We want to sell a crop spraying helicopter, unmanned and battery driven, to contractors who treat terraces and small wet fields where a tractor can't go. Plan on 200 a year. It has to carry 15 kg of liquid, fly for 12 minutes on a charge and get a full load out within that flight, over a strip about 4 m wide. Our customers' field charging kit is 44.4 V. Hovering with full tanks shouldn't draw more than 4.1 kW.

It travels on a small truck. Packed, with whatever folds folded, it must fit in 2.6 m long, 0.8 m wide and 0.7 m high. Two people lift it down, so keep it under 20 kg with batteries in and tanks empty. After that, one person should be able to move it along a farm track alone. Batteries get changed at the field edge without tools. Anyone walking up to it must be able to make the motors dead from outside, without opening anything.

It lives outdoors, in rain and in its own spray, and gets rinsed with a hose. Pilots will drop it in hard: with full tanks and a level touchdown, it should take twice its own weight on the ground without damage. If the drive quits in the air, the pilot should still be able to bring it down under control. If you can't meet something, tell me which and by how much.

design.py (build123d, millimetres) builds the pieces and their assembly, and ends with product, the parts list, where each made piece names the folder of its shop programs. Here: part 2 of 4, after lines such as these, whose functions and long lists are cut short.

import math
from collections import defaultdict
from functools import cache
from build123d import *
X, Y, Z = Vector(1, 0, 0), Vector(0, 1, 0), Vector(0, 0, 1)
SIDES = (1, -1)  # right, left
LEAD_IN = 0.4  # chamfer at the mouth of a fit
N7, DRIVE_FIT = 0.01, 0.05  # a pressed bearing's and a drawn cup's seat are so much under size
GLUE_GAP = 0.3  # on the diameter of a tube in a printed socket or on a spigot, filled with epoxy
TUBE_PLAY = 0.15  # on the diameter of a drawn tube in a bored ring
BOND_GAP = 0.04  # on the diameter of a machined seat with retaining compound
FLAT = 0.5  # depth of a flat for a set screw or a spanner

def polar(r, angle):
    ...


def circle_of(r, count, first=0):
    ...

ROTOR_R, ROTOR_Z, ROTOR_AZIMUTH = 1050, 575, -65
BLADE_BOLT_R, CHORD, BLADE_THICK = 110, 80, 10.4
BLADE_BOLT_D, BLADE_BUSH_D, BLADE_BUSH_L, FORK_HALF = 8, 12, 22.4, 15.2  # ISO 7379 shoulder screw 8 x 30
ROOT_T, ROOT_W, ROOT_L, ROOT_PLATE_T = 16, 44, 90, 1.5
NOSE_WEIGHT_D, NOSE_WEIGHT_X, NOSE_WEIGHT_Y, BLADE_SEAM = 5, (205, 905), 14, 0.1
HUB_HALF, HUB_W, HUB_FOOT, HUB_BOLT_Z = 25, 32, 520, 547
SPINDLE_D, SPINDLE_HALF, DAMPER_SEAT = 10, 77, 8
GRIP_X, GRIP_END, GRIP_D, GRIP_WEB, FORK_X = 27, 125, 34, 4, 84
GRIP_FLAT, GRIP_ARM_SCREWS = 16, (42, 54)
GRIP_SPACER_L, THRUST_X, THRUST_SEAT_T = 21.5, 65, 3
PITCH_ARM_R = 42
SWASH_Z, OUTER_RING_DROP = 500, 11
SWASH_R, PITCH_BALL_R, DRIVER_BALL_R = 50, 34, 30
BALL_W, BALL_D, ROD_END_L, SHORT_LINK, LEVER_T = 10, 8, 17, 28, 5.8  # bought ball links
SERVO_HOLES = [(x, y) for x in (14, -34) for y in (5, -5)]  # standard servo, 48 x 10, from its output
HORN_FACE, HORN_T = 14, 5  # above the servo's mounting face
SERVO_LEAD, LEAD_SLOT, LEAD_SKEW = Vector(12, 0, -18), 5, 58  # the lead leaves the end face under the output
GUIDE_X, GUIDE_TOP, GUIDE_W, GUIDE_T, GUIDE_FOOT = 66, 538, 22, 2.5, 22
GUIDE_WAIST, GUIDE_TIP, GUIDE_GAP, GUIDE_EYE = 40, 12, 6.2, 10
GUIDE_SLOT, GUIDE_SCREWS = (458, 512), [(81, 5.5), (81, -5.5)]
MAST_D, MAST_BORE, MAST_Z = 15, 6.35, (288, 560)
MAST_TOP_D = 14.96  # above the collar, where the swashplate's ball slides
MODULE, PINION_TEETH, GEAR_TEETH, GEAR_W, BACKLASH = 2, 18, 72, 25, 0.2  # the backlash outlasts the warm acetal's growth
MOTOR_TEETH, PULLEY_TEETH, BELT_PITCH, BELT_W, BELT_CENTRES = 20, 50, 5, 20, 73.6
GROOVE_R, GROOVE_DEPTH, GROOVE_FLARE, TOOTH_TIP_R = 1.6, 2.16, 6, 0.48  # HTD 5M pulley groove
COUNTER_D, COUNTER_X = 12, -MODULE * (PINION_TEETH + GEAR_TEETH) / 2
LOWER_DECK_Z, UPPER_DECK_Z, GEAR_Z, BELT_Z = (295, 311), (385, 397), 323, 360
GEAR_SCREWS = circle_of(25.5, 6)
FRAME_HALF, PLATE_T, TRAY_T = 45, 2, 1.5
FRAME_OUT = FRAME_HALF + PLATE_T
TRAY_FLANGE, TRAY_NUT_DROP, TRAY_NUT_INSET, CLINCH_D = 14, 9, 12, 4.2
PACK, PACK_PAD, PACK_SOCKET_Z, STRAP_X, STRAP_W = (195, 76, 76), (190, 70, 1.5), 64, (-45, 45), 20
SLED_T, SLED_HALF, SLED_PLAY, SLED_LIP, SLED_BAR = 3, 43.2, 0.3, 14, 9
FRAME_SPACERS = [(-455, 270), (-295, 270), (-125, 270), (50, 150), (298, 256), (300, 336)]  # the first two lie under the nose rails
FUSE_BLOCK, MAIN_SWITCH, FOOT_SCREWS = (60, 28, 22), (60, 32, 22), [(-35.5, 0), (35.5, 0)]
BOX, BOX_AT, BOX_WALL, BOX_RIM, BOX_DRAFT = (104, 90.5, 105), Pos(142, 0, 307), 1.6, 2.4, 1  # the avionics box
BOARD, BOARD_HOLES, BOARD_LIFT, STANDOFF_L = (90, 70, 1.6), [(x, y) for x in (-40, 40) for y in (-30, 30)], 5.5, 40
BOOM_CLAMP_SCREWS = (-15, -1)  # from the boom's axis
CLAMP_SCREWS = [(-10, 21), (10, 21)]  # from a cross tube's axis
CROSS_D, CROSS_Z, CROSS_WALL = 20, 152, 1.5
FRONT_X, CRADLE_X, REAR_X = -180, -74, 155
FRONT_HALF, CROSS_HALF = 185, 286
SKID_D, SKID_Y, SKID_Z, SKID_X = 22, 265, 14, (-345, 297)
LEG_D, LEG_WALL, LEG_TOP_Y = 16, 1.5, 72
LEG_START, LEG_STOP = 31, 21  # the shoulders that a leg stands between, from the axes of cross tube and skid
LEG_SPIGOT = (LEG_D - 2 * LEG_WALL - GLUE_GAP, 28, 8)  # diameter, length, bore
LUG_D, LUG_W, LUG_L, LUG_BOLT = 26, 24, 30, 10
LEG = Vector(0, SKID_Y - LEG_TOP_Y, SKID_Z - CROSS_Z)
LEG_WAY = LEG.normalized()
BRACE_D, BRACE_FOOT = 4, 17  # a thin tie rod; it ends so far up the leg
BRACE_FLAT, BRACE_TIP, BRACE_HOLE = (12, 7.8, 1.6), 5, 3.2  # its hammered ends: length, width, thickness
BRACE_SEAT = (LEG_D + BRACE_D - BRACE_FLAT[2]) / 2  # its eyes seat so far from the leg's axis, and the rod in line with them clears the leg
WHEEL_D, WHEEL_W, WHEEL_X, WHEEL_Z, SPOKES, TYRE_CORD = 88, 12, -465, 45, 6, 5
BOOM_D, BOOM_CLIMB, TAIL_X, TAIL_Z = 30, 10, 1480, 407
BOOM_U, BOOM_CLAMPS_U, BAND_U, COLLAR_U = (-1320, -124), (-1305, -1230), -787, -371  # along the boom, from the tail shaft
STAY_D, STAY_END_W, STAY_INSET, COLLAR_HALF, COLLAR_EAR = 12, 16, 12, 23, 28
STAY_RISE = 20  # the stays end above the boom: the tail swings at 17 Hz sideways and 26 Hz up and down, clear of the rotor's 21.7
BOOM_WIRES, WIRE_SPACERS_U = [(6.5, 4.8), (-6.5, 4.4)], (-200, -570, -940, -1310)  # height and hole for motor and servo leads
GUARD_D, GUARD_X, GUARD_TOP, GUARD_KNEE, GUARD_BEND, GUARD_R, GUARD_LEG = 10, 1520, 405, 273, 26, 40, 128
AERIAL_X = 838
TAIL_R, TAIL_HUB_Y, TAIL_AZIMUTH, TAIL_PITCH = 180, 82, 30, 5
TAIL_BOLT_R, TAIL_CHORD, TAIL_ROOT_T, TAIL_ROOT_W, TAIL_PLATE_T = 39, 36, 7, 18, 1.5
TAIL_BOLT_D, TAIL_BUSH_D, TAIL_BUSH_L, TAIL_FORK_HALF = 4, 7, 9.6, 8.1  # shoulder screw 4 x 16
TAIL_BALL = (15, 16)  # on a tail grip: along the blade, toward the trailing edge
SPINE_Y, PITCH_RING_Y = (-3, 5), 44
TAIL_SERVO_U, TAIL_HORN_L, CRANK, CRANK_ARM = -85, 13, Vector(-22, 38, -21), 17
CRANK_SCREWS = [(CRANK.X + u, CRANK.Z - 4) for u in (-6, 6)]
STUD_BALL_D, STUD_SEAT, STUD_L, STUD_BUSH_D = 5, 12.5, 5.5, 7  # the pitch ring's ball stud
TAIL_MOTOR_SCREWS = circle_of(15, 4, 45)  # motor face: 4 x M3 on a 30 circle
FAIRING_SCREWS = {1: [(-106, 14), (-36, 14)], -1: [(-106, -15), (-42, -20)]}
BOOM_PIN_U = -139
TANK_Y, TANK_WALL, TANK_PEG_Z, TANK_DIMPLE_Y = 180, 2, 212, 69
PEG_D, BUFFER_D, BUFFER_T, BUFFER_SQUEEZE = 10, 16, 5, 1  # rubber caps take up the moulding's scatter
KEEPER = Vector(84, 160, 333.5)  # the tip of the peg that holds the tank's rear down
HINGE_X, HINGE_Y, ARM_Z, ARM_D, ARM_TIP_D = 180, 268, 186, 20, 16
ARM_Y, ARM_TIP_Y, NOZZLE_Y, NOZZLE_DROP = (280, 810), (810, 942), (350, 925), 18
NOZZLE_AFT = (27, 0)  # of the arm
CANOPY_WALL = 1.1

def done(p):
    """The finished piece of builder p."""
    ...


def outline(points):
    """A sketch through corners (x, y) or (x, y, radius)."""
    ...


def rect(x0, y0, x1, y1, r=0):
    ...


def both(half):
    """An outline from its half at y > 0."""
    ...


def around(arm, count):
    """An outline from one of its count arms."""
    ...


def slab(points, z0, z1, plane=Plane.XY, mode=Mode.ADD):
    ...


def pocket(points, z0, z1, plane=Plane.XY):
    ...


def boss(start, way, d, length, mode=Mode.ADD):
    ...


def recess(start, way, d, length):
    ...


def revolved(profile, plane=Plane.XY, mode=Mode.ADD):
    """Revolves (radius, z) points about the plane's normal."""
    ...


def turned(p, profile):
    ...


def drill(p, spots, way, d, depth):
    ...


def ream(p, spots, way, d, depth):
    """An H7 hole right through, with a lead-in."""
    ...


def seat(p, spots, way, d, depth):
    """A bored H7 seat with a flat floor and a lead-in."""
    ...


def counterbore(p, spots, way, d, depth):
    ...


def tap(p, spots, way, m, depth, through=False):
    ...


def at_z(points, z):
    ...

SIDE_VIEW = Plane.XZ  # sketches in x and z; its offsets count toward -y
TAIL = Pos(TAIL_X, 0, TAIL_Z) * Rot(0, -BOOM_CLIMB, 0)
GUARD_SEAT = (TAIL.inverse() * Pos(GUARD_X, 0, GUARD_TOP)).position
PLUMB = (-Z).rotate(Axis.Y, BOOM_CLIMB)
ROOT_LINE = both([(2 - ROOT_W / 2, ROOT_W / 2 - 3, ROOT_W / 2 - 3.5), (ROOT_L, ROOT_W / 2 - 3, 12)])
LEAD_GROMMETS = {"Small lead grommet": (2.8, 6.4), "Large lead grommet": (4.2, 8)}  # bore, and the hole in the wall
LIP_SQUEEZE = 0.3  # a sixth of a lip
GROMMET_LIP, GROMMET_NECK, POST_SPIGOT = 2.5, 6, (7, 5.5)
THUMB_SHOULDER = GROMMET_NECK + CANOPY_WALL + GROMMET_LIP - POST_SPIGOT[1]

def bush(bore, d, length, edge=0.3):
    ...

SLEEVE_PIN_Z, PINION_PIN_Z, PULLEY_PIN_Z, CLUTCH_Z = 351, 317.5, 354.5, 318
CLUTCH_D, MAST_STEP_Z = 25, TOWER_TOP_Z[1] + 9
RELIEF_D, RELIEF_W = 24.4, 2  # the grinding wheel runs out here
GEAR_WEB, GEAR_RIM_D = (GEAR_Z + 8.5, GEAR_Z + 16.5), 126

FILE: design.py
@cache
def make_gear_hub():
    z0, z1, r = CLUTCH_Z, CLUTCH_Z + 30, (32 - DRIVE_FIT) / 2  # roller clutch HFL2530
    with BuildPart() as p:
        turned(p, [(r, z0), (21, z0), (21, GEAR_WEB[0] - 7), (31, GEAR_WEB[0] - 7), (31, GEAR_WEB[0]), (20.97, GEAR_WEB[0]), (20.97, z1 - 0.5), (20.5, z1), (16.5, z1), (r, z1 - 0.5)])
        tap(p, at_z(GEAR_SCREWS, GEAR_WEB[0] - 7), Z, 4, 7, through=True)
    return done(p)


@cache
def make_clutch_sleeve():
    """The roller clutch's inner race."""
    z0, z1, z = LOWER_DECK_Z[1], SLEEVE_PIN_Z + 8, CLUTCH_Z
    with BuildPart() as p:
        turned(p, [(7.52, z0), (10, z0), (10, z0 + 2), (15, z0 + 3), (15, z), (RELIEF_D / 2, z), (RELIEF_D / 2, z + RELIEF_W), (CLUTCH_D / 2, z + RELIEF_W), (CLUTCH_D / 2, z1 - 1), (12, z1), (8, z1), (7.52, z1 - 0.5)])
        drill(p, [(0, CLUTCH_D / 2, SLEEVE_PIN_Z)], -Y, 5.05, CLUTCH_D)
    return done(p)


def pulley_r(teeth):
    """The outside radius of an HTD 5M pulley."""
    return teeth * BELT_PITCH / (2 * math.pi) - 0.57


def pulley_teeth(teeth):
    """An HTD 5M pulley's section: round roots, flared flanks and rounded tips."""
    r = pulley_r(teeth)
    middle = Vector(r - GROOVE_DEPTH + GROOVE_R, 0)
    with BuildSketch(mode=Mode.PRIVATE) as groove:
        with BuildLine():
            feet = [middle + Vector(polar(GROOVE_R, way * (90 + GROOVE_FLARE))) for way in SIDES]
            mouth = [foot + Vector(polar(GROOVE_DEPTH, way * GROOVE_FLARE)) for foot, way in zip(feet, SIDES)]
            ThreePointArc(feet[0], middle - X * GROOVE_R, feet[1])
            Polyline(feet[0], *mouth, feet[1])
        make_face()
    with BuildSketch(mode=Mode.PRIVATE) as section:
        Circle(r)
        with PolarLocations(0, teeth):
            add(groove.sketch, mode=Mode.SUBTRACT)
        fillet([v for v in section.vertices() if math.hypot(v.X, v.Y) > r - 0.001], TOOTH_TIP_R)
    return section.sketch


@cache
def make_large_pulley():
    z0, z1, foot = BELT_Z - 1, BELT_Z + BELT_W + 1, GEAR_Z + GEAR_W + 1
    with BuildPart() as p:
        extrude(Pos(0, 0, z0) * pulley_teeth(PULLEY_TEETH), z1 - z0, dir=Z)
        recess((0, 0, z0 + 4), Z, 67, BELT_W)
        boss((0, 0, foot), Z, 22, z0 - foot)
        boss((0, 0, z0), Z, 17, UPPER_DECK_Z[0] - z0)
        ream(p, [(0, 0, UPPER_DECK_Z[0])], -Z, COUNTER_D, UPPER_DECK_Z[0] - foot)
        drill(p, at_z(circle_of(22.5, 6), z0 + 4), -Z, 14, 4)
        drill(p, [(0, 11, PULLEY_PIN_Z)], -Y, 4.05, 22)
    return done(p)


@cache
def make_mast_cap():
    return bush(8.5, 27, 5, 0.5)


@cache
def make_mast_collar():
    with BuildPart() as p:
        turned(p, [(7.52, 0.4), (7.9, 0), (10, 0), (10, 1), (14, 1), (14, 8.5), (13.5, 9), (7.9, 9), (7.52, 8.6)])
        tap(p, [(0, 14, 5)], -Y, 4, 7, through=True)
    return done(p)


# ---------------------------------------------------------------- swashplate and head


@cache
def make_swash_inner_ring():
    """About the swashplate's ball. Driver links on x, pitch links on y."""
    a, b = DRIVER_BALL_R - BALL_W / 2, PITCH_BALL_R - BALL_W / 2
    with BuildPart() as p:
        slab(around([(a, -4), (a, 4), (15, 15, 20), (4, b), (-4, b), (-15, 15, 20)], 2), -4.5, 5.5)
        boss((0, 0, -4.5), -Z, 33, 3)
        boss((0, 0, -7.5), -Z, 30 - 2 * BOND_GAP, 7)  # bearing 6806; the spherical bearing swells this seat by half its play
        seat(p, [(0, 0, -14.5)], Z, 26 - DRIVE_FIT, 19)  # spherical bearing GE15C
        drill(p, [(0, 0, 4.5)], Z, 23, 1)
        for way, r in ((X, a), (-X, a), (Y, b), (-Y, b)):
            tap(p, [way * r], -way, 3, 7.5)
    return done(p)


@cache
def make_swash_outer_ring():
    r = SWASH_R - BALL_W / 2
    with BuildPart() as p:
        with BuildSketch(Plane.XY.offset(-5)) as plan:
            Circle(25)
            add(outline(around([(12, -11), (r, -4), (r, 4), (12, 11)], 3)))
            fillet([v for v in plan.vertices() if abs(math.hypot(v.X, v.Y) - 25) < 0.01], 6)
        extrude(amount=8.5, dir=Z)  # flush with its bearing, under the turning rod ends
        seat(p, [(0, 0, 3.5)], -Z, 42 + BOND_GAP, 7)  # bearing 6806
        counterbore(p, [(0, 0, -3.5)], -Z, 39, 1.5)
        for x, y in circle_of(r, 3):
            tap(p, [(x, y, 0)], (-x, -y, 0), 3, 7.5)
    return done(p)


PIN_COLLAR_R = 2.75


@cache
def make_guide_pin():
    """Holds the rear link's ball, and runs in the guide."""
    with BuildPart() as p:
        turned(p, [(0, -16), (1.1, -16), (1.5, -15.6), (1.5, 0), (PIN_COLLAR_R, 0), (PIN_COLLAR_R, 3), (2, 4), (2, 21.5), (1.5, 22), (0, 22)])
        for side in SIDES:
            pocket(rect(side * (PIN_COLLAR_R - FLAT), -3, side * 4, 3), 0, 4)
    return done(p)


@cache
def make_guide_roller():
    """Runs in the guide's slot, and slides on the pin as the swashplate tilts"""
    with BuildPart() as p:
        turned(p, both([(2.05, 3.5), (4.5, 3.5), (4.5, 2.5), (3, 2.5)]))
    return done(p)


@cache
def make_swash_guide():
    x, z, t = GUIDE_X, UPPER_DECK_Z[1], GUIDE_T
    with BuildPart() as p:
        slab([(x, GUIDE_TOP), (x, z, 2 * t), (x + GUIDE_FOOT, z), (x + GUIDE_FOOT, z + t), (x + t, z + t, t), (x + t, GUIDE_TOP)], -GUIDE_W / 2, GUIDE_W / 2, SIDE_VIEW)
        for side in SIDES:
            pocket([(side * GUIDE_W / 2, z + GUIDE_WAIST), (side * GUIDE_TIP / 2, GUIDE_TOP), (side * GUIDE_W / 2, GUIDE_TOP)], x - 1, x + 5, Plane.YZ)
        pocket(rect(-GUIDE_GAP / 2, GUIDE_SLOT[0], GUIDE_GAP / 2, GUIDE_SLOT[1], 2), x - 1, x + 5, Plane.YZ)
        recess((x, 0, GUIDE_SLOT[0]), X, GUIDE_EYE, t)  # the roller goes in here
        for spot in at_z(GUIDE_SCREWS, z):
            recess(spot, Z, 3.4, t)
    return done(p)


DRIVER_Z = SWASH_Z + SHORT_LINK


@cache
def make_rotor_hub():
    """About the spindle's middle."""
    foot, w = HUB_FOOT - ROTOR_Z, HUB_W / 2
    with BuildPart() as p:
        slab([(-w, foot), (w, foot), (w, w, w - 1), (-w, w, w - 1)], -12, 12, Plane.YZ)
        boss((-HUB_HALF, 0, 0), X, 29, 2 * HUB_HALF)
        seat(p, [(0, 0, foot)], Z, MAST_TOP_D, MAST_Z[1] - HUB_FOOT)
        for side in SIDES:
            seat(p, [(side * HUB_HALF, 0, 0)], X * -side, 18, DAMPER_SEAT)  # the damper is longer, and is squeezed into it
            tap(p, [(0, side * w, DRIVER_Z - ROTOR_Z)], Y * -side, 3, 9, through=True)
        drill(p, [(HUB_HALF - DAMPER_SEAT, 0, 0)], -X, 12, 2 * (HUB_HALF - DAMPER_SEAT))
        drill(p, [(0, w, HUB_BOLT_Z - ROTOR_Z)], -Y, 5.1, HUB_W)
    return done(p)


@cache
def make_spindle():
    with BuildPart() as p:
        boss((0, 0, -SPINDLE_HALF), Z, SPINDLE_D, 2 * SPINDLE_HALF)
        chamfer(p.edges().filter_by(GeomType.CIRCLE), LEAD_IN)
        for side in SIDES:
            tap(p, [Z * side * SPINDLE_HALF], Z * -side, 6, 17)
    return done(p)


@cache
def make_damper_spacer():
    return bush(10.1, 13.6, GRIP_X + GRIP_WEB - HUB_HALF)


@cache
def make_grip_spacer():
    return bush(18, 21.8, GRIP_SPACER_L)


@cache
def make_thrust_seat():
    """Lies on the grip's shoulder and backs the thrust bearing, which takes the blade's pull of 3.3 kN"""
    return bush(12, 24.3, THRUST_SEAT_T)


@cache
def make_blade_grip():
    """z runs out along the blade from the mast; the blade's bolt lies along x."""
    r = GRIP_D / 2
    with BuildPart() as p:
        turned(p, [(0, GRIP_X), (r - 2, GRIP_X), (r, GRIP_X + 2), (r, GRIP_END - 12), (r - 4, GRIP_END), (0, GRIP_END)])
        pocket(rect(-ROOT_T / 2, -20, ROOT_T / 2, 20), FORK_X, GRIP_END)
        for side in SIDES:
            pocket(rect(side * FORK_HALF, -20, side * 20, 20), FORK_X + 6, GRIP_END)
        pocket(rect(-10, -20, 10, -GRIP_FLAT), GRIP_X, GRIP_ARM_SCREWS[1] + 8)
        counterbore(p, [(0, 0, GRIP_END)], -Z, 24.5, GRIP_END - THRUST_X)  # thrust bearing 51100
        seat(p, [(0, 0, THRUST_X)], -Z, 22 - N7, THRUST_X - GRIP_X - GRIP_WEB)  # bearings 6900
        drill(p, [(0, 0, GRIP_X + GRIP_WEB)], -Z, 17, GRIP_WEB)
        ream(p, [(FORK_HALF, 0, BLADE_BOLT_R)], -X, BLADE_BOLT_D, 2 * FORK_HALF)
        tap(p, [(0, -GRIP_FLAT, z) for z in GRIP_ARM_SCREWS], Y, 3, 5.5, through=True)
    return done(p)


ARM_SEAT = GRIP_FLAT + 5.5


@cache
def make_pitch_arm():
    x0, x1, tip = GRIP_ARM_SCREWS[0] - 8, GRIP_ARM_SCREWS[1] + 6, BALL_W / 2
    with BuildPart() as p:
        line = [(x1, GRIP_FLAT), (x0 - 2, GRIP_FLAT, 3), (tip + 7, PITCH_ARM_R - 4.5, 4), (tip, PITCH_ARM_R - 4.5), (tip, PITCH_ARM_R + 4.5), (tip + 12, PITCH_ARM_R + 4.5, 4), (x0 + 2, ARM_SEAT, 4), (x1, ARM_SEAT, 2)]
        slab([(q[0], -q[1], *q[2:]) for q in line], -4.5, 4.5)
        drill(p, [(x, -ARM_SEAT, 0) for x in GRIP_ARM_SCREWS], Y, 3.4, ARM_SEAT - GRIP_FLAT)
        tap(p, [(tip, -PITCH_ARM_R, 0)], X, 3, 7.5)
    return done(p)


@cache
def make_driver_arm():
    y, x = HUB_W / 2 + 0.1, DRIVER_BALL_R
    with BuildPart() as p:
        slab([(-5, y), (18, y, 3.2), (23, 3, 2), (x + 4.5, 3), (x + 4.5, 9), (27, 9, 3.2), (22, y + LEVER_T, 4), (-5, y + LEVER_T)], -4, 4)
        ream(p, [(0, y + LEVER_T, 0)], -Y, 4, LEVER_T)
        tap(p, [(x, 3, 0)], Y, 3, 6, through=True)
    return done(p)


@cache
def make_root_plate():
    with BuildPart() as p:
        slab(ROOT_LINE, 0, ROOT_PLATE_T)
        Hole(BLADE_BUSH_D / 2 + 0.05)
    return done(p)


def root_bush(bolt, d, length):
    """Its coned ends reach into the grip's bore, so that the bolt's shoulder is sheared close to the fork's cheeks."""
    with BuildPart() as p:
        turned(p, both([(bolt / 2 + 0.01, length / 2), (bolt / 2 + 0.55, length / 2), (d / 2 - 0.025, length / 2 - 1.2)]))
    return done(p)


@cache
def make_blade_bush():
    return root_bush(BLADE_BOLT_D, BLADE_BUSH_D, BLADE_BUSH_L)


@cache
def make_nose_weight():
    with BuildPart() as p:
        boss((0, 0, 0), Z, NOSE_WEIGHT_D, NOSE_WEIGHT_X[1] - NOSE_WEIGHT_X[0])
    return done(p)


ROD_L = {"servo": 54, "pitch": 61, "tail": 45}  # about 8 of M3 in each rod end, locked by a jam nut


def link_rod(kind):
    with BuildPart() as p:
        boss((0, 0, -ROD_L[kind] / 2), Z, 3, ROD_L[kind])
    return done(p)


@cache
def make_servo_rod():
    return link_rod("servo")


@cache
def make_pitch_rod():
    return link_rod("pitch")


@cache
def make_tail_rod():
    return link_rod("tail")


# ---------------------------------------------------------------- tail


def tube(d, wall, length, cross=(), hole=4.2):
    """Along z from 0, with holes along x at the given lengths."""
    with BuildPart() as p:
        turned(p, rect(d / 2 - wall, 0, d / 2, length))
        if cross:
            drill(p, [(d / 2, 0, z) for z in cross], -X, hole, d)
    return done(p)


@cache
def make_tail_boom():
    with BuildPart() as p:
        turned(p, rect(BOOM_D / 2 - 1, 0, BOOM_D / 2, BOOM_U[1] - BOOM_U[0]))
        drill(p, [(BOOM_D / 2, 0, BOOM_PIN_U - BOOM_U[0])], -X, 4.1, 2)
    return done(p)


WIRE_SPACER_T = 5


@cache
def make_wire_spacer():
    """A foam plug that holds the tail's two leads apart in the boom"""
    with BuildPart() as p:
        boss((0, 0, 0), Z, BOOM_D - 1, WIRE_SPACER_T)
        for w, d in BOOM_WIRES:
            recess((0, w, 0), Z, d, WIRE_SPACER_T)
    return done(p)


SLIT, PINCH_HALF, BOOM_PINCH_W, CROSS_PINCH_Z = 1.5, 8, 25, -19


@cache
def make_boom_clamp():
    """z runs along the boom, y up"""
    half = [(FRAME_HALF, -20), (FRAME_HALF, 4), (22, 4, 5), (18, 15, 8), (PINCH_HALF, 19, 4), (PINCH_HALF, 30, 1)]
    with BuildPart() as p:
        slab(half + [(-q[0], *q[1:]) for q in reversed(half)], -6, 6)
        seat(p, [(0, 0, 6)], -Z, BOOM_D, 12)
        drill(p, [(side * 23.5, -8, 6) for side in SIDES], -Z, 11, 12)
        for side in SIDES:
            tap(p, [(side * FRAME_HALF, w, 0) for w in BOOM_CLAMP_SCREWS], X * -side, 4, 12)
        pinch(p, BOOM_PINCH_W, 4)
    return done(p)


def pinch(p, y, m, half=PINCH_HALF):
    """A saw cut from the bore along y, and the screw's holes across it."""
    drill(p, [(half, y, 0)], -X, m + 0.5, half - SLIT / 2)
    tap(p, [(-half, y, 0)], X, m, half - SLIT / 2, through=True)
    pocket(rect(-SLIT / 2, 0, SLIT / 2, 2 * y), -20, 20)


@cache
def make_stay_collar():
    half = [(COLLAR_HALF, STAY_RISE + 5, 1), (COLLAR_HALF, STAY_RISE - 6, 2), (19, 8, 6), (19, -10, 8), (PINCH_HALF, -18, 4), (PINCH_HALF, -COLLAR_EAR - 7, 1)]
    with BuildPart() as p:
        slab(half + [(-q[0], *q[1:]) for q in reversed(half)], -7, 7)
        seat(p, [(0, 0, 7)], -Z, BOOM_D, 14)
        for side in SIDES:
            tap(p, [(side * COLLAR_HALF, STAY_RISE, 0)], X * -side, 4, 11)
        pinch(p, -COLLAR_EAR, 4)
    return done(p)


@cache
def make_boom_band():
    """The sleeve half way along the boom."""
    return tube(BOOM_D + 5, 2.4, 22)


STAY_FRONT = Vector(FRAME_SPACERS[-1][0], FRAME_OUT + STAY_END_W / 2, FRAME_SPACERS[-1][1])
STAY_REAR = (TAIL * Pos(COLLAR_U, COLLAR_HALF + STAY_END_W / 2, STAY_RISE)).position
STAY_SKEW = math.degrees(math.asin((STAY_FRONT - STAY_REAR).normalized().Y))
STAY_L = round((STAY_REAR - STAY_FRONT).length - 2 * STAY_INSET - 0.5)
BRACE_EYE = (TAIL * Pos(COLLAR_U, PINCH_HALF + STAY_END_W / 2, -COLLAR_EAR)).position
BRACE_RUN = Vector(GUARD_X, BRACE_EYE.Y, GUARD_KNEE) - BRACE_EYE
BRACE_WAY = (BRACE_RUN.normalized() - Y * math.tan(math.radians(STAY_SKEW))).normalized()
GUARD_BRACE_L = round(BRACE_RUN.length) - STAY_INSET - 10


@cache
def make_stay_end():
    """Its screw lies along z; the socket leans toward -z as the stays close in."""
    w, way = STAY_END_W / 2, X.rotate(Axis.Y, STAY_SKEW)
    with BuildPart() as p:
        slab(both([(-6, 5, 4.5), (10, w, 10), (32, w)]), -w, w)
        drill(p, [(0, 0, w)], -Z, 4.2, STAY_END_W)
        counterbore(p, [way * 32.3], -way, STAY_D + 0.1, 32.3 - STAY_INSET)
    return done(p)


@cache
def make_boom_stay():
    return tube(STAY_D, 1, STAY_L)


@cache
def make_guard_brace():
    return tube(STAY_D, 1, GUARD_BRACE_L)


GUARD_DROP = GUARD_TOP - GUARD_KNEE + 12


@cache
def make_tail_guard():
    with BuildPart() as p:
        with BuildLine(Plane.XZ) as path:
            Line((0, 0), (0, -GUARD_DROP))
            knee = CenterArc((GUARD_R, -GUARD_DROP), GUARD_R, 180, GUARD_BEND)
            Line(knee @ 1, knee @ 1 + (knee % 1) * GUARD_LEG)
        with BuildSketch():
            Circle(GUARD_D / 2)
            Circle(GUARD_D / 2 - 1, mode=Mode.SUBTRACT)
        sweep(path=path.line)
    return done(p)


@cache
def make_guard_lug():
    end = BRACE_EYE + BRACE_WAY * (STAY_INSET + GUARD_BRACE_L) - Vector(GUARD_X, 0, GUARD_KNEE)
    with BuildPart() as p:
        boss((0, 0, -11), Z, GUARD_D + 8, 24)
        boss(end + BRACE_WAY * 10, -BRACE_WAY, STAY_D + 5, 28)
        recess((0, 0, -11), Z, GUARD_D + GLUE_GAP, 24)
        recess(end, -BRACE_WAY, STAY_D + GLUE_GAP, 20)
    return done(p)


AERIAL_Z, AERIAL_MOUNT_TOP = 352, 363


@cache
def make_aerial_mount():
    """A wedge that is bonded across both stays."""
    with BuildPart() as p:
        top = AERIAL_MOUNT_TOP
        slab(both([(AERIAL_X - 72, 50, 2), (AERIAL_X + 32, 47, 2)]), AERIAL_Z - 2.5, top)
        pocket([(AERIAL_X - 80, top - 4), (AERIAL_X - 28, top), (AERIAL_X - 80, top + 1)], -55, 55, SIDE_VIEW)
        pocket(rect(AERIAL_X - 80, -29.5, AERIAL_X + 40, 29.5), AERIAL_Z, top)
        for side in SIDES:
            a, b = (Vector(q.X, side * q.Y, q.Z) for q in (STAY_FRONT, STAY_REAR))
            r = (STAY_D + GLUE_GAP) / 2
            pocket([(-20, -r), (r, -r, r - 0.01), (r, r, r - 0.01), (-20, r)], 0, STAY_L, Plane(a, (b - a).cross(Z).cross(b - a), b - a))
    return done(p)


TAIL_SERVO = Plane((TAIL_SERVO_U, SPINE_Y[1], 0), -X, Y).location


@cache
def make_tail_case():
    """A socket for the boom, and a spine that carries servo, motor and guard"""
    y0, y1, u = *SPINE_Y, BOOM_U[1] + 2
    lug = Plane(GUARD_SEAT, X.rotate(Axis.Y, BOOM_CLIMB), -Y)
    on_lug = lambda *spot: tuple(lug.from_local_coords(spot))[::2]
    with BuildPart() as p:
        slab([(u, 20), (18, 21, 12), on_lug(6, 6), on_lug(-6, -20), (10, -22, 20), (-10, -30, 6), (-46, -30, 6), (-60, -20, 10), (u, -20)], -y1, -y0, SIDE_VIEW)
        slab(rect(-8, -20, 8, 6, 2), -8, 8, lug)
        pocket(rect(u, -9, u + 14, 9, 3.5), -y1, -y0, SIDE_VIEW)
        pocket(rect(TAIL_SERVO_U - 10.8, -12.5, TAIL_SERVO_U + 30.8, 12.5, 3.2), -y1, -y0, SIDE_VIEW)
        pocket(rect(-45, -14, -21, 8, 4), -y1, -y0, SIDE_VIEW)
        boss((u, 0, 0), -X, BOOM_D + 8, 32)
        drill(p, [(TAIL_SERVO_U - 10.3, y1, 0)], -Y, 6, y1 - y0)  # the servo's grommet passes here
        seat(p, [(u - 32, 0, 0)], X, BOOM_D + 0.1, 30)
        counterbore(p, [(u - 2, 0, 0)], X, 26, 6)
        tap(p, [(BOOM_PIN_U, BOOM_D / 2 + 4, 0)], -Y, 4, 5, through=True)
        seat(p, [(0, y1, 0)], -Y, 19, y1 - y0)
        drill(p, [(a, y1, b) for a, b in TAIL_MOTOR_SCREWS + CRANK_SCREWS], -Y, 3.4, y1 - y0)
        threads = [(TAIL_SERVO * Pos(a, b)).position for a, b in SERVO_HOLES] + [(a, y1, b) for side in SIDES for a, b in FAIRING_SCREWS[side]]
        tap(p, threads, -Y, 3, y1 - y0, through=True)
        counterbore(p, [GUARD_SEAT + PLUMB * 20], -PLUMB, GUARD_D + 0.1, 20)
    return done(p)


TAIL_BEARING_Y, TAIL_SHAFT_Y, COUPLING_SCREWS = 27, (13.5, TAIL_HUB_Y + 7), (10, 18)
TAIL_SHAFT_D, TAIL_STUB = 6, 23
TAIL_SHAFT_FLATS = [(y - 2.5, y + 2.5) for y in (COUPLING_SCREWS[1], TAIL_HUB_Y)]  # their ends keep shaft and hub from sliding off


@cache
def make_tail_housing():
    """z is the tail's y"""
    y, z, r = SPINE_Y[1], TAIL_BEARING_Y + 5, (15 - N7) / 2  # bearing 696
    with BuildPart() as p:
        turned(p, [(r, y - 2.6), (7.9, y - 3), (9.1, y - 3), (9.48, y - 2.6), (9.48, y), (19, y), (19, y + 3), (9.5, y + 3), (9.5, z + 1), (9, z + 1.5), (6, z + 1.5), (6, z), (r, z)])
        drill(p, at_z(TAIL_MOTOR_SCREWS, y), Z, 3.4, 3)
        drill(p, [(9.5, 0, at) for at in COUPLING_SCREWS], -X, 3.5, 3)  # for the key of the coupling's screws
    return done(p)


@cache
def make_tail_coupling():
    """Both bores are reamed in one chucking; motor shaft and tail shaft are bonded in, and run as one"""
    with BuildPart() as p:
        turned(p, [(0, -2), (5.6, -2), (6, -1.6), (6, 22), (4, 24), (4, TAIL_BEARING_Y), (0, TAIL_BEARING_Y)])
        drill(p, [(0, 0, TAIL_BEARING_Y)], -Z, TAIL_SHAFT_D - 0.2, TAIL_BEARING_Y - TAIL_SHAFT_Y[0] + 0.6)
        ream(p, [(0, 0, TAIL_BEARING_Y)], -Z, TAIL_MOTOR[2] + 0.02, TAIL_BEARING_Y + 2)
        seat(p, [(0, 0, TAIL_BEARING_Y)], -Z, TAIL_SHAFT_D + 0.02, TAIL_BEARING_Y - TAIL_SHAFT_Y[0])
        tap(p, [(6, 0, z) for z in COUPLING_SCREWS], -X, 3, 4.5, through=True)
    return done(p)


@cache
def make_tail_shaft():
    with BuildPart() as p:
        boss((0, 0, TAIL_SHAFT_Y[0]), Z, TAIL_SHAFT_D, TAIL_SHAFT_Y[1] - TAIL_SHAFT_Y[0])
        chamfer(p.edges().filter_by(GeomType.CIRCLE), LEAD_IN)
        for ends in TAIL_SHAFT_FLATS:
            pocket(rect(TAIL_SHAFT_D / 2 - FLAT, -3, 4, 3), *ends)
    return done(p)


@cache
def make_tail_hub():
    half = [(0, TAIL_STUB), (2.7, TAIL_STUB), (3, TAIL_STUB - 0.3), (3, 10), (3.8, 10), (3.8, 7), (6, 7), (7, 6)]
    with BuildPart() as p:
        turned(p, both(half))
        ream(p, [(7, 0, 0)], -X, TAIL_SHAFT_D, 14)
        tap(p, [(0, 7, 0)], -Y, 4, 5, through=True)
        for side in SIDES:
            tap(p, [Z * side * TAIL_STUB], Z * -side, 4, 9)
    return done(p)


TAIL_GRIP_HALF = 7.5


@cache
def make_tail_grip():
    h, x = TAIL_GRIP_HALF, TAIL_BALL[0] + BALL_W / 2
    with BuildPart() as p:
        slab([(8, -h), (TAIL_BOLT_R + 8, -h, 6), (TAIL_BOLT_R + 8, h, 6), (x + 6, h, 3.2), (x + 6, TAIL_BALL[1] + 4), (x, TAIL_BALL[1] + 4), (x, h, 2.2), (8, h)], -TAIL_FORK_HALF, TAIL_FORK_HALF)
        pocket(rect(TAIL_BOLT_R - 10, -20, 60, 20), -TAIL_ROOT_T / 2, TAIL_ROOT_T / 2)
        seat(p, [(TAIL_BOLT_R + 8, 0, 0)], -X, 12 - N7, TAIL_BOLT_R - 2)  # bearings MR126 and thrust bearing F6-12M
        drill(p, [(10, 0, 0)], -X, 10, 2)
        ream(p, [(TAIL_BOLT_R, 0, TAIL_FORK_HALF)], -Z, TAIL_BOLT_D, 2 * TAIL_FORK_HALF)
        tap(p, [(x + 6, *polar(TAIL_BALL[1], TAIL_PITCH))], -X, 3, 6, through=True)
    return done(p)


@cache
def make_tail_root_plate():
    w = TAIL_ROOT_W / 2 - 1.5
    with BuildPart() as p:
        slab(both([(-w - 0.5, w, w - 0.5), (26, w, 5)]), 0, TAIL_PLATE_T)
        Hole(TAIL_BUSH_D / 2 + 0.05)
    return done(p)


@cache
def make_tail_blade_bush():
    return root_bush(TAIL_BOLT_D, TAIL_BUSH_D, TAIL_BUSH_L)


SPIDER_Y, SPIDER_BORE = TAIL_HUB_Y - SHORT_LINK, 7.5


@cache
def make_tail_slider():
    y0, y1, r = PITCH_RING_Y - 3.5, SPIDER_Y + 12, (SPIDER_BORE - BOND_GAP) / 2
    with BuildPart() as p:
        turned(p, [(3.02, y0), (5.2, y0), (5.2, y0 + 1), (4, y0 + 1), (4, y0 + 5.3), (r, y0 + 6), (r, y1 - 0.4), (r - 0.3, y1), (3.02, y1)])  # bearing 688
    return done(p)


@cache
def make_tail_spider():
    x, y, top = TAIL_BALL[0], TAIL_BALL[1] - 3, SPIDER_Y - PITCH_RING_Y - 2.5
    with BuildPart() as p:
        slab(around([(6, -7, 5), (x + 4, y - 6), (x + 4, y), (x - 5, y), (2, 7, 4)], 2), -3, 3)
        boss((0, 0, 3), Z, 10.4, top - 3)
        ream(p, [(0, 0, top)], -Z, SPIDER_BORE, top + 3)
        for side in SIDES:
            tap(p, [(side * x, side * y, 0)], Y * -side, 3, 6)
    return done(p)


@cache
def make_pitch_ring():
    """Its lip lies inboard, and pushes the bearing out against the blades' pull toward flat pitch"""
    with BuildPart() as p:
        slab([(-10.5, 10.5, 10.4), (10.5, 10.5, 10.4), (10.5, -6, 8), (4, -STUD_SEAT), (-4, -STUD_SEAT), (-10.5, -6, 8)], -3.5, 3)
        seat(p, [(0, 0, 3)], -Z, 16 + BOND_GAP, 5.5)  # bearing 688
        drill(p, [(0, 0, -2.5)], -Z, 14, 1)
        tap(p, [(0, -STUD_SEAT, 0)], Y, 3, 5, through=True)
    return done(p)


CRANK_REACH = Vector(-CRANK.X, PITCH_RING_Y - CRANK.Y)


@cache
def make_bellcrank():
    """The pitch ring's ball stud swivels and slides in a bush at its tip."""
    with BuildPart() as p:
        with BuildSketch() as plan:
            SlotCenterPoint(CRANK_REACH / 2, CRANK_REACH, STUD_BUSH_D + 3)
            SlotCenterPoint((0, -CRANK_ARM / 2), (0, -CRANK_ARM), 8)
            fillet([plan.vertices().sort_by_distance((side * 4, -3.5, 0))[0] for side in SIDES], 4)
        extrude(amount=LEVER_T)
        ream(p, [(0, 0, LEVER_T)], -Z, 4, LEVER_T)
        ream(p, [CRANK_REACH + Z * LEVER_T], -Z, STUD_BUSH_D, LEVER_T)
        tap(p, [(0, -CRANK_ARM, LEVER_T)], -Z, 3, LEVER_T, through=True)
    return done(p)


@cache
def make_crank_bush():
    return bush(STUD_BALL_D + 0.05, STUD_BUSH_D - BOND_GAP, LEVER_T)


@cache
def make_crank_bracket():
    y = SPINE_Y[1]
    with BuildPart() as p:
        slab([(CRANK.X - 10, y), (CRANK.X + 10, y), (CRANK.X + 10, y + 11, 4), (CRANK.X + 4, CRANK.Y + 4.5, 4), (CRANK.X - 4, CRANK.Y + 4.5, 4), (CRANK.X - 10, y + 11, 4)], CRANK.Z - 7.5, CRANK.Z - 1)
        boss(CRANK, -Z, 7, 1)
        tap(p, [CRANK], -Z, 3, 7.5, through=True)
        tap(p, [(u, y, w) for u, w in CRANK_SCREWS], Y, 3, 9.5)
    return done(p)


# ---------------------------------------------------------------- landing gear and spray boom

POST_Y, POST_HUB_D, LUG_BOLT_Y, CLAMP_Y = TANK_Y + 93, 28, LEG_TOP_Y + LUG_BOLT, FRAME_HALF - 5
PEG_TIP_Y = TANK_DIMPLE_Y + BUFFER_T - BUFFER_SQUEEZE  # from the tank's middle


@cache
def make_tube_clamp():
    half = [(15, 26, 4), (14, -6.5, 8), (BRACE_SEAT, -11.5, 4), (BRACE_SEAT, CROSS_PINCH_Z - 4.5, 1)]
    with BuildPart() as p:
        slab(half + [(-q[0], *q[1:]) for q in reversed(half)], -5, 5)
        seat(p, [(0, 0, 5)], -Z, CROSS_D, 10)
        tap(p, at_z(CLAMP_SCREWS, 5), -Z, 4, 10, through=True)
        pinch(p, CROSS_PINCH_Z, 3, BRACE_SEAT)
    return done(p)


def cross_tube(half, bolts):
    return tube(CROSS_D, CROSS_WALL, 2 * half, sorted({half + side * y for y in bolts for side in SIDES}))


@cache
def make_front_cross_tube():
    return cross_tube(FRONT_HALF, (LUG_BOLT_Y,))


@cache
def make_cradle_tube():
    return cross_tube(CROSS_HALF, (POST_Y,))


@cache
def make_rear_cross_tube():
    return cross_tube(CROSS_HALF, (LUG_BOLT_Y, HINGE_Y))


LEG_L = math.floor(10 * (LEG.length - LEG_START - LEG_STOP)) / 10


@cache
def make_leg():
    return tube(LEG_D, LEG_WALL, LEG_L)


@cache
def make_skid():
    return tube(SKID_D, 1, SKID_X[1] - SKID_X[0])

def spigot(p, shoulder, way, d, length, bore):
    """A hollow plug with a lead-in, which is bonded into a tube's end."""
    revolved([(0, 0), (d / 2, 0), (d / 2, length - LEAD_IN), (d / 2 - LEAD_IN, length), (0, length)], Plane(shoulder, z_dir=way))
    drill(p, [shoulder + way * length], -way, bore, length - 2)


@cache
def make_leg_lug():
    """A ring on the cross tube, about the point where the leg's axis meets the tube's. Its spigot lies inside the leg."""
    r, shoulder = LUG_D / 2, LEG_WAY * LEG_START
    upper, lower = (shoulder + X.cross(LEG_WAY) * side * LEG_D / 2 for side in SIDES)
    heel, brow = lower - LEG_WAY * ((lower.Z + r) / LEG_WAY.Z), upper.Z - (LUG_L - upper.Y) * LEG_WAY.Y / LEG_WAY.Z
    with BuildPart() as p:
        with BuildSketch(SIDE_VIEW) as end:
            Circle(r)
            Rectangle(LEG_D, LUG_D, align=(Align.CENTER, Align.MAX))
            fillet([v for v in end.vertices() if -r < v.Y < -r / 2], 6.5)
        extrude(amount=LUG_L, dir=Y)
        slab([(0, r), (0, -r), (heel.Y, -r, 8), (lower.Y, lower.Z), (LUG_L, brow), (LUG_L, r)], -LUG_W / 2, LUG_W / 2, Plane.YZ, Mode.INTERSECT)
        spigot(p, shoulder, LEG_WAY, *LEG_SPIGOT)
        seat(p, [(0, 0, 0)], Y, CROSS_D + TUBE_PLAY, LUG_L)
        drill(p, [(LUG_W / 2, LUG_BOLT, 0)], -X, 4.2, LUG_W)
    return done(p)


@cache
def make_skid_tee():
    """A narrow ring on the skid, which lies along x; z runs up the leg."""
    with BuildPart() as p:
        with BuildSketch(Plane.YZ) as side:
            Circle(SKID_Z)
            Rectangle(LEG_D, LEG_STOP, align=(Align.CENTER, Align.MIN))
            fillet([v for v in side.vertices() if 0 < v.Y < SKID_Z], 6)
        extrude(amount=BRACE_SEAT, both=True)
        spigot(p, Z * LEG_STOP, Z, *LEG_SPIGOT)
        seat(p, [(BRACE_SEAT, 0, 0)], -X, SKID_D + TUBE_PLAY, 2 * BRACE_SEAT)
        tap(p, [(BRACE_SEAT, 0, BRACE_FOOT)], -X, 3, 2 * BRACE_SEAT, through=True)
    return done(p)


BRACE_TOP = Vector(0, CLAMP_Y, CROSS_PINCH_Z)  # from the cross tube's middle
BRACE = Y * LEG_TOP_Y + LEG - LEG_WAY * BRACE_FOOT - BRACE_TOP
BRACE_L = round(BRACE.length, 1)


@cache
def make_leg_brace():
    """Ties a foot to the pinch screw of the clamp above it, so that the leg is pressed and hardly bent. Both eyes lie on z = 0."""
    length, width, thick = BRACE_FLAT
    neck, run_out = length - BRACE_TIP, 1.2 * BRACE_D
    with BuildPart() as p:
        with BuildSketch(Plane.YZ.offset(neck)) as flat:
            with Locations((0, thick / 2)):
                RectangleRounded(width, thick, thick / 4)
        with BuildSketch(Plane.YZ.offset(neck + run_out)):
            with Locations((0, thick / 2)):  # in line with the eyes
                Circle(BRACE_D / 2)
        loft()
        extrude(flat.sketch, -length)
        boss((neck + run_out, 0, thick / 2), X, BRACE_D, BRACE_L / 2 - neck - run_out)
        Hole(BRACE_HOLE / 2)
        mirror(about=Plane.YZ.offset(BRACE_L / 2))
    return done(p)


AXLE = Vector(WHEEL_X - SKID_X[0], 0, WHEEL_Z - SKID_Z)


@cache
def make_wheel_bracket():
    with BuildPart() as p:
        boss((-10, 0, 0), X, 2 * SKID_Z, 38)
        slab([(0, -12), (0, 12), (AXLE.X, AXLE.Z + 7), (AXLE.X, AXLE.Z - 7), (-8, -12)], -6, 6, SIDE_VIEW)
        boss(AXLE - Y * 15, Y, 15, 30)
        recess((0, 0, 0), X, SKID_D + GLUE_GAP, 30)
        recess(AXLE - Y * 15, Y, 6.3, 30)
    return done(p)


@cache
def make_wheel():
    r = WHEEL_D / 2 - TYRE_CORD / 2
    with BuildPart() as p:
        revolved(rect(r - 5, -4, r, 4))
        Cylinder(9, WHEEL_W)
        with PolarLocations(r / 2 + 1, SPOKES, 15):
            Box(r - 8, 5, 6)
        Torus(r, TYRE_CORD / 2, mode=Mode.SUBTRACT)
        Hole(4.65)
    return done(p)


@cache
def make_wheel_bush():
    return bush(6.1, 9, WHEEL_W + 0.6)


@cache
def make_tank_post():
    """Its peg and the frame's stand in the tank's dimples, and keep it on its saddles."""
    z, y = TANK_PEG_Z - CROSS_Z, TANK_Y + PEG_TIP_Y - POST_Y
    with BuildPart() as p:
        slab([(-7, -36, 4), (7, -36, 4), (11, 0), (9, z + 10, 8), (-9, z + 10, 8), (-11, 0)], -8, 8, SIDE_VIEW)
        boss((0, -12, 0), Y, POST_HUB_D, 24)
        boss((0, y, z), Y, PEG_D, -y)
        boss((0, y + PEG_D, z), Y, 15.5, -y - PEG_D)
        boss((-POST_HUB_D / 2 - 0.5, 0, 0), X, 10, POST_HUB_D + 1)  # flat seats for the bolt and its nut
        recess((-POST_HUB_D, 0, 0), X, 4.3, 2 * POST_HUB_D)
        recess((0, -12, 0), Y, CROSS_D + GLUE_GAP, 24)
    return done(p)


def peg(d, length):
    """Screwed to a side plate; its tip takes a rubber cap."""
    r, neck = PEG_D / 2, length - PEG_D - 1
    with BuildPart() as p:
        turned(p, [(0, 0), (d / 2 - 0.5, 0), (d / 2, 0.5), (d / 2, neck - 2), (r, neck), (r, length - 0.5), (r - 0.5, length), (0, length)])
        tap(p, [(0, 0, 0)], Z, 4, 12)
        drill(p, [(0, 0, length)], -Z, 7, round(0.65 * length))
    return done(p)


@cache
def make_tank_peg():
    return peg(14, TANK_Y - PEG_TIP_Y - FRAME_OUT)


@cache
def make_tank_keeper():
    return peg(12, KEEPER.Y - FRAME_OUT)


KNUCKLE_H, HINGE_HALF, HINGE_PAD, ARM_FOLD = 20, 12, 7, 90
STOP_FACE, STOP_T, STOP_H, FRICTION_WASHER = 11, 5, 11, (6.4, 20, 1)
ARM_SPIGOT = (ARM_D - 2 - GLUE_GAP, 38, 13)  # diameter, length, bore
HINGE_Z = ARM_Z - KNUCKLE_H / 2 - FRICTION_WASHER[2]


@cache
def make_hinge_base():
    """About the hinge's bolt, on the face under the friction washer. Its wall stops the arm both spread and folded."""
    x, z, w, r = REAR_X - HINGE_X, CROSS_Z - HINGE_Z, LUG_W / 2, LUG_D / 2
    line = [(x - w, z + 6, 6), (x - w, z - r, 9), (x + w, z - r, 9), (x + w, -HINGE_PAD, 5.5), (STOP_FACE, -HINGE_PAD, 2), (STOP_FACE, 0)]
    with BuildPart() as p:
        slab(line + [(-STOP_FACE, 0), (-STOP_FACE, STOP_H), (-STOP_FACE - STOP_T, STOP_H, 3)], -HINGE_HALF, HINGE_HALF, SIDE_VIEW)
        seat(p, [(x, HINGE_HALF, z)], -Y, CROSS_D + TUBE_PLAY, 2 * HINGE_HALF)
        drill(p, [(0, 0, 0)], -Z, 6.2, HINGE_PAD)
        drill(p, [(x - w, 0, z)], X, 4.2, LUG_W)
    return done(p)


@cache
def make_arm_knuckle():
    """Its flank lies on the base's wall when the arm is spread, and its heel when folded. The left one is turned over."""
    f, shoulder = STOP_FACE, ARM_Y[0] - HINGE_Y
    with BuildPart() as p:
        slab([(-f, -f, f + 1), (f, -f, 1), (f, shoulder), (-f, shoulder)], -KNUCKLE_H / 2, KNUCKLE_H / 2)
        spigot(p, Y * shoulder, Y, *ARM_SPIGOT)
        drill(p, [(0, 0, KNUCKLE_H / 2)], -Z, 6.2, KNUCKLE_H)
    return done(p)


@cache
def make_spray_arm():
    return tube(ARM_D, 1, ARM_Y[1] - ARM_Y[0])


@cache
def make_arm_tip():
    return tube(ARM_TIP_D, 1, ARM_TIP_Y[1] - ARM_TIP_Y[0])


@cache
def make_arm_reducer():
    with BuildPart() as p:
        revolved([(ARM_D / 2 + 0.15, -22), (12.5, -22), (12.5, 4), (10.5, 24), (ARM_TIP_D / 2 + 0.15, 24), (ARM_TIP_D / 2 + 0.15, 0), (ARM_D / 2 + 0.15, 0)])
    return done(p)


HANGER_SCREWS = [(-13.5, 0), (13.5, 0)]


def hanger(d, aft):
    with BuildPart() as p:
        for y in (-12, 4):
            boss((0, y, 0), Y, d + 6, 8)
        slab(rect(-7, -12, 7, 12), -NOZZLE_DROP, 0)
        slab(rect(min(-7, aft - 17.5), -12, aft + 17.5, 12, 9), -NOZZLE_DROP, 3 - NOZZLE_DROP)
        for y in (-9, 6) if aft else ():
            slab([(0, -NOZZLE_DROP), (aft + 10, -NOZZLE_DROP), (aft + 10, 3 - NOZZLE_DROP), (0, 0)], y, y + 3, SIDE_VIEW)
        recess((0, -12, 0), Y, d + GLUE_GAP, 24)
        for x, y in HANGER_SCREWS:
            recess((aft + x, y, -NOZZLE_DROP), Z, 3.4, 3)
    return done(p)


@cache
def make_inner_hanger():
    return hanger(ARM_D, NOZZLE_AFT[0])


@cache
def make_outer_hanger():
    return hanger(ARM_TIP_D, NOZZLE_AFT[1])


@cache
def make_power_board():
    with BuildPart() as p:
        slab(rect(-BOARD[0] / 2, -BOARD[1] / 2, BOARD[0] / 2, BOARD[1] / 2), 0, BOARD[2])
        with Locations(BOARD_HOLES):
            Hole(1.6)
    return done(p)


# ---------------------------------------------------------------- bought parts

CAP_HEAD = {3: 5.5, 4: 7, 5: 8.5, 6: 10, 8: 13}
NUT = {3: (5.5, 2.4, 4), 4: (7, 3.2, 5), 5: (8, 4.7, 6.2), 6: (10, 5.2, 7)}
WASHER = {3: (3.2, 7, 0.5), 4: (4.3, 9, 0.8), 6: (6.4, 12, 1.6)}
BEARING = {"6002": (15, 32, 9), "6001": (12, 28, 8), "6900": (10, 22, 6), "6806": (30, 42, 7), "696": (6, 15, 5), "688": (8, 16, 5), "MR126": (6, 12, 4)}


def hexagon(across):
    return circle_of(across / math.sqrt(3), 6)


@cache
def standard(name):
    """A catalogue screw, nut, washer or pin by its name."""
    kind, size = name.split()
    m, length = (float(v) for v in (size.lstrip("M") + "x0").split("x")[:2])
    with BuildPart() as p:
        if kind in ("ISO4762", "ISO7380", "ISO4026"):
            boss((0, 0, 0), -Z, m, length)
        if kind == "ISO4762":
            revolved([(0, 0), (CAP_HEAD[m] / 2, 0), (CAP_HEAD[m] / 2, 0.9 * m), (0.45 * CAP_HEAD[m], m), (0, m)])
            pocket(hexagon(0.8 * m), 0.45 * m, m)
        elif kind == "ISO7380":
            revolved([(0, 0), (0.95 * m, 0), (0.95 * m, 0.08 * m), (0.86 * m, 0.22 * m), (0.39 * m, 0.55 * m), (0, 0.55 * m)])
            pocket(hexagon(0.62 * m), 0.22 * m, m)
        elif kind == "ISO4026":
            pocket(hexagon(m / 2), -0.39 * length, 0)
        elif kind == "ISO10511":
            slab(hexagon(NUT[m][0]), 0, NUT[m][1])
            boss((0, 0, 0), Z, 0.88 * NUT[m][0], NUT[m][2])
            Hole(m / 2)
        elif kind == "ISO4035":
            slab(hexagon(NUT[m][0]), 0, m / 2)
            Hole(m / 2)
        elif kind == "ISO7089":
            revolved(rect(WASHER[m][0] / 2, 0, WASHER[m][1] / 2, WASHER[m][2]))
        elif kind == "CLINCH":
            revolved([(m / 2, -0.9), (CLINCH_D / 2, -0.9), (CLINCH_D / 2, 0), (3.15, 0), (3.15, 1.5), (m / 2, 1.5)])
        elif kind == "INSERT":
            revolved(rect(m / 2, -length, m / 2 + 0.5, 0))
        elif kind == "ISO2338":
            boss((0, 0, 0), Z, m, length)
            chamfer(p.edges().filter_by(GeomType.CIRCLE), 0.1 * m)
    return p.part


@cache
def ring(bore, d, length):
    with BuildPart() as p:
        revolved(rect(bore / 2, 0, d / 2, length))
    return p.part


@cache
def spring_pin(d, length):
    """ISO 8752, as it sits in its hole."""
    with BuildPart() as p:
        revolved([(0.3 * d, 0), (0.43 * d, 0), (d / 2, 0.8), (d / 2, length - 0.8), (0.43 * d, length), (0.3 * d, length)])
        pocket(rect(0, -0.2, d, 0.2), 0, length)
    return p.part


DISC_SPRING_T, DISC_SPRING_FREE, DISC_SPRING_FITTED = 0.8, 1.5, 1  # 950 N as fitted


@cache
def make_disc_spring():
    """Drawn free."""
    with BuildPart() as p:
        revolved([(9, 0), (9, DISC_SPRING_T), (3.1, DISC_SPRING_FREE), (3.1, DISC_SPRING_FREE - DISC_SPRING_T)])
    return p.part


def inner_ring(size):
    bore, d, width = BEARING[size]
    return ring(bore, bore + 0.32 * (d - bore), width)


def outer_ring(size):
    bore, d, width = BEARING[size]
    return ring(bore + 0.32 * (d - bore) + 0.6, d, width)


@cache
def make_shoulder_screw():
    with BuildPart() as p:
        revolved([(0, 3), (3.5, 3), (3.5, 0), (1.98, 0), (1.98, -6), (1.5, -6), (1.5, -11), (0, -11)])
        pocket(hexagon(2), 1, 3)
    return p.part


BLADE_BOLT, TAIL_BOLT = (BLADE_BOLT_D, 30, 6, 11, 13, 5.5), (TAIL_BOLT_D, 16, 3, 7, 7, 3)


@cache
def shoulder_bolt(d, length, m, threaded, head_d, head_h):
    with BuildPart() as p:
        revolved([(0, head_h), (head_d / 2, head_h, 0.5), (head_d / 2, 0), (d / 2 - 0.01, 0), (d / 2 - 0.01, -length), (m / 2, -length), (m / 2, -length - threaded), (0, -length - threaded)])
        pocket(hexagon(d / 2), 0.4 * head_h, head_h)
    return p.part


@cache
def make_ball_stud():
    with BuildPart() as p:
        boss((0, 0, 0), -Z, 3, 4)
        slab(hexagon(4), 0, 1.5)
        boss((0, 0, 0), Z, 2.8, STUD_L)
        with Locations((0, 0, STUD_L)):
            Sphere(STUD_BALL_D / 2)
    return p.part


@cache
def make_thumb_screw():
    """Its shoulder seats on the post, so the grommet is not crushed."""
    r, grip = POST_SPIGOT[0] / 2, THUMB_SHOULDER
    with BuildPart() as p:
        revolved([(0, 5), (7, 5), (8, 4), (8, 0), (r, 0), (r, -grip), (2, -grip), (2, -grip - 8), (0, -grip - 8)])
    return p.part


@cache
def make_sled_screw():
    with BuildPart() as p:
        revolved([(0, 9.5), (8, 9.5, 0.5), (8, 6), (4, 6), (4, 0), (2, 0), (2, -8), (0, -8)])
    return p.part


@cache
def make_grommet():
    """The coned inner lip leads it through the canopy's hole."""
    r, a, b = POST_SPIGOT[0] / 2, GROMMET_NECK, GROMMET_NECK + CANOPY_WALL
    with BuildPart() as p:
        revolved([(r, 0), (4.8, 0), (6, a - 2), (6, a), (5, a), (5, b), (8.5, b), (8.5, b + GROMMET_LIP, 1), (r, b + GROMMET_LIP)])
    return p.part


@cache
def lead_grommet(name):
    """z = 0 is the wall's outer face. The coned inner lip leads in. Drawn free: its lips press on the wall."""
    bore, hole = (d / 2 for d in LEAD_GROMMETS[name])
    inside, outside, tip = LIP_SQUEEZE - BOX_WALL, -LIP_SQUEEZE, -BOX_WALL - 1.5
    with BuildPart() as p:
        revolved([(bore, tip), (hole - 0.2, tip), (hole + 1, inside - 0.6), (hole + 1, inside), (hole, inside), (hole, outside), (hole + 1.5, outside), (hole + 1.5, 1.5, 0.5), (bore, 1.5, 0.5)])
    return p.part


@cache
def make_tank_buffer():
    """z = 0 is the peg's tip. Drawn free."""
    r = PEG_D / 2 - 0.15
    with BuildPart() as p:
        revolved([(0, BUFFER_T), (BUFFER_D / 2, BUFFER_T, 2), (BUFFER_D / 2, -PEG_D), (r, -PEG_D), (r, 0), (0, 0)])
    return p.part


def motor_stator(d, height, shaft, screws, m):
    """The mounting face is z = 0; the windings stand above it."""
    with BuildPart() as p:
        revolved([(shaft / 2 + 0.02, 0), (d / 2 - 3, 0), (d / 2, 3), (d / 2, 8), (d / 2 - 5, 8), (d / 2 - 5, height - 5), (shaft / 2 + 0.02, height - 5)])
        for spot in at_z(screws, 0):
            recess(spot, Z, m, 7.8)
    return p.part


def motor_rotor(d, height, shaft, stub):
    with BuildPart() as p:
        revolved([(0, -stub), (shaft / 2, -stub), (shaft / 2, height - 4.8), (d / 2 - 4.6, height - 4.8), (d / 2 - 4.6, 8.5), (d / 2, 8.5), (d / 2, height - 3), (d / 2 - 3, height), (5, height), (5, height + 1.5), (0, height + 1.5)])
        for spot in at_z(circle_of(0.28 * d, 6), height):
            recess(spot, -Z, 0.16 * d, 4.8)
        pocket(rect(shaft / 2 - FLAT, -5, 5, 5), -stub, 10 - stub)  # the flat for a set screw
    return p.part


MAIN_MOTOR, TAIL_MOTOR = (70, 62, 8), (46, 30, 5)  # diameter, height, shaft
SMALL_PULLEY_SCREW_Z = BELT_Z - 7


@cache
def make_small_pulley():
    z0, z1 = BELT_Z - 0.5, BELT_Z + BELT_W + 0.5
    with BuildPart() as p:
        revolved([(0, z0 - 11), (10, z0 - 11), (10, z0 - 1.5), (18, z0 - 1.5), (18, z0), (10, z0), (10, z1), (18, z1), (18, z1 + 1.5), (0, z1 + 1.5)])
        extrude(Pos(0, 0, z0) * pulley_teeth(MOTOR_TEETH), z1 - z0, dir=Z)
        recess((0, 0, z0 - 11), Z, MAIN_MOTOR[2], 2 * BELT_W)
        for way in (X, Y):
            recess((0, 0, SMALL_PULLEY_SCREW_Z), way, 4, 11)
    return p.part


@cache
def make_belt():
    """Drawn as its back, without the teeth"""
    big, small = pulley_r(PULLEY_TEETH), pulley_r(MOTOR_TEETH)
    angle = 90 + math.degrees(math.asin((big - small) / BELT_CENTRES))
    with BuildPart() as p:
        for grow, mode in ((1.7, Mode.ADD), (0, Mode.SUBTRACT)):
            spot = lambda x, r, a: Vector(x, 0) + Vector(polar(r + grow, a))
            with BuildSketch():
                with BuildLine():
                    ThreePointArc(*(spot(0, big, a) for a in (-angle, 0, angle)))
                    ThreePointArc(*(spot(-BELT_CENTRES, small, a) for a in (angle, 180, -angle)))
                    for a in (angle, -angle):
                        Line(spot(0, big, a), spot(-BELT_CENTRES, small, a))
                make_face()
            extrude(amount=BELT_W, dir=Z, mode=mode)
    return p.part


@cache
def make_servo_case():
    """z = 0 is the face of its lugs that seats; the output stands on the z axis."""
    with BuildPart() as p:
        slab(rect(-30, -10, 10, 10, 1.5), -26, 10)
        slab(rect(-37, -9.5, 17, 9.5, 2), 0, 2.5)
        boss((0, 0, 10), Z, 14, 3)
        boss(SERVO_LEAD, -X, 4.4, 2)
        recess((0, 0, 6), Z, 6.06, 8)
        with Locations(SERVO_HOLES):
            Hole(1.75)
    return p.part


SPLINE = [polar(3 - 0.3 * (k % 2), k * 7.2) for k in range(50)]  # 25 teeth


@cache
def make_servo_output():
    with BuildPart() as p:
        boss((0, 0, 6), Z, 6, HORN_FACE - 6)
        slab(SPLINE, HORN_FACE, HORN_FACE + 3.5)
        recess((0, 0, HORN_FACE + 3.5), -Z, 3, 8)
    return p.part


@cache
def horn(length):
    with BuildPart() as p:
        slab(both([(-6, 6.5, 5.5), (length + 4, 3.8, 3.5)]), HORN_FACE, HORN_FACE + HORN_T)
        pocket(SPLINE, HORN_FACE, HORN_FACE + 3.5)
        recess((0, 0, HORN_FACE), Z, 3.2, HORN_T)
        recess((length, 0, HORN_FACE), Z, 3, HORN_T)
    return p.part


@cache
def make_link_ball():
    with BuildPart() as p:
        Sphere(BALL_D / 2)
        Cylinder(2.3, BALL_W)
        Hole(1.53)
    return p.part


@cache
def make_rod_end():
    with BuildPart() as p:
        Cylinder(5.75, 4)
        slab(rect(0, -2.5, 8, 2.5), -1.6, 1.6)
        boss((7, 0, 0), X, 6, ROD_END_L - 7)
        recess((7.5, 0, 0), X, 3, 10)
        Sphere(BALL_D / 2 + 0.03, mode=Mode.SUBTRACT)
    return p.part


@cache
def make_short_link():
    with BuildPart() as p:
        Cylinder(5.75, 4)
        slab(rect(0, -2.4, SHORT_LINK, 2.4), -1.8, 1.8)
        boss((SHORT_LINK, -LEVER_T / 2, 0), Y, 7, LEVER_T)
        recess((SHORT_LINK, -3, 0), Y, 4.02, 6)
        Sphere(BALL_D / 2 + 0.03, mode=Mode.SUBTRACT)
    return p.part


@cache
def make_swash_ball():
    with BuildPart() as p:
        Sphere(11)
        Cylinder(12, 12, mode=Mode.INTERSECT)
        Hole(MAST_D / 2)
    return p.part


@cache
def make_swash_race():
    with BuildPart() as p:
        Cylinder(13, 9)
        Sphere(11.04, mode=Mode.SUBTRACT)
    return p.part


@cache
def case(length, width, height, r=3):
    """A pack or an electronic unit, standing on z = 0."""
    with BuildPart() as p:
        slab(rect(-length / 2, -width / 2, length / 2, width / 2, r), 0, height)
    return p.part


@cache
def make_speed_controller():
    with BuildPart() as p:
        slab(rect(-45, -25, 45, 25, 3), 0, 22)
        slab(rect(-45, -35, 45, 35, 4), 0, 3)
        for y in range(-21, 22, 6):
            slab(rect(-38, y - 1, 42, y + 1), 22, 30)
        with Locations(BOARD_HOLES):
            Hole(1.7)
    return p.part


@cache
def footed_case(length, width, height):
    with BuildPart() as p:
        slab(rect(-length / 2, -width / 2, length / 2, width / 2, 3), 0, height)
        slab(rect(-length / 2 - 10, -9, length / 2 + 10, 9, 4), 0, 3)
        with Locations(FOOT_SCREWS):
            Hole(1.7)
    return p.part


@cache
def make_arming_switch():
    """z = 0 seats on the plate's inner face."""
    with BuildPart() as p:
        slab(rect(-6.5, -7.5, 6.5, 7.5, 1), -15, 0)
        revolved([(0, 0), (3, 0), (3, 8), (1.5, 8), (1.5, 11), (2.5, 11), (2.5, 22, 1.5), (0, 22)])
    return p.part


@cache
def make_switch_nut():
    with BuildPart() as p:
        slab(hexagon(9), 0, 2.5)
        Hole(3)
    return p.part


@cache
def make_strap():
    with BuildPart() as p:
        slab(rect(-PACK[1] / 2 - 1.4, -SLED_T - 1.4, PACK[1] / 2 + 1.4, PACK[2] + PACK_PAD[2] + 1.4, 1.4), -STRAP_W / 2, STRAP_W / 2, Plane.YZ)
        pocket(rect(-PACK[1] / 2, -SLED_T, PACK[1] / 2, PACK[2] + PACK_PAD[2]), -STRAP_W / 2, STRAP_W / 2, Plane.YZ)
    return p.part
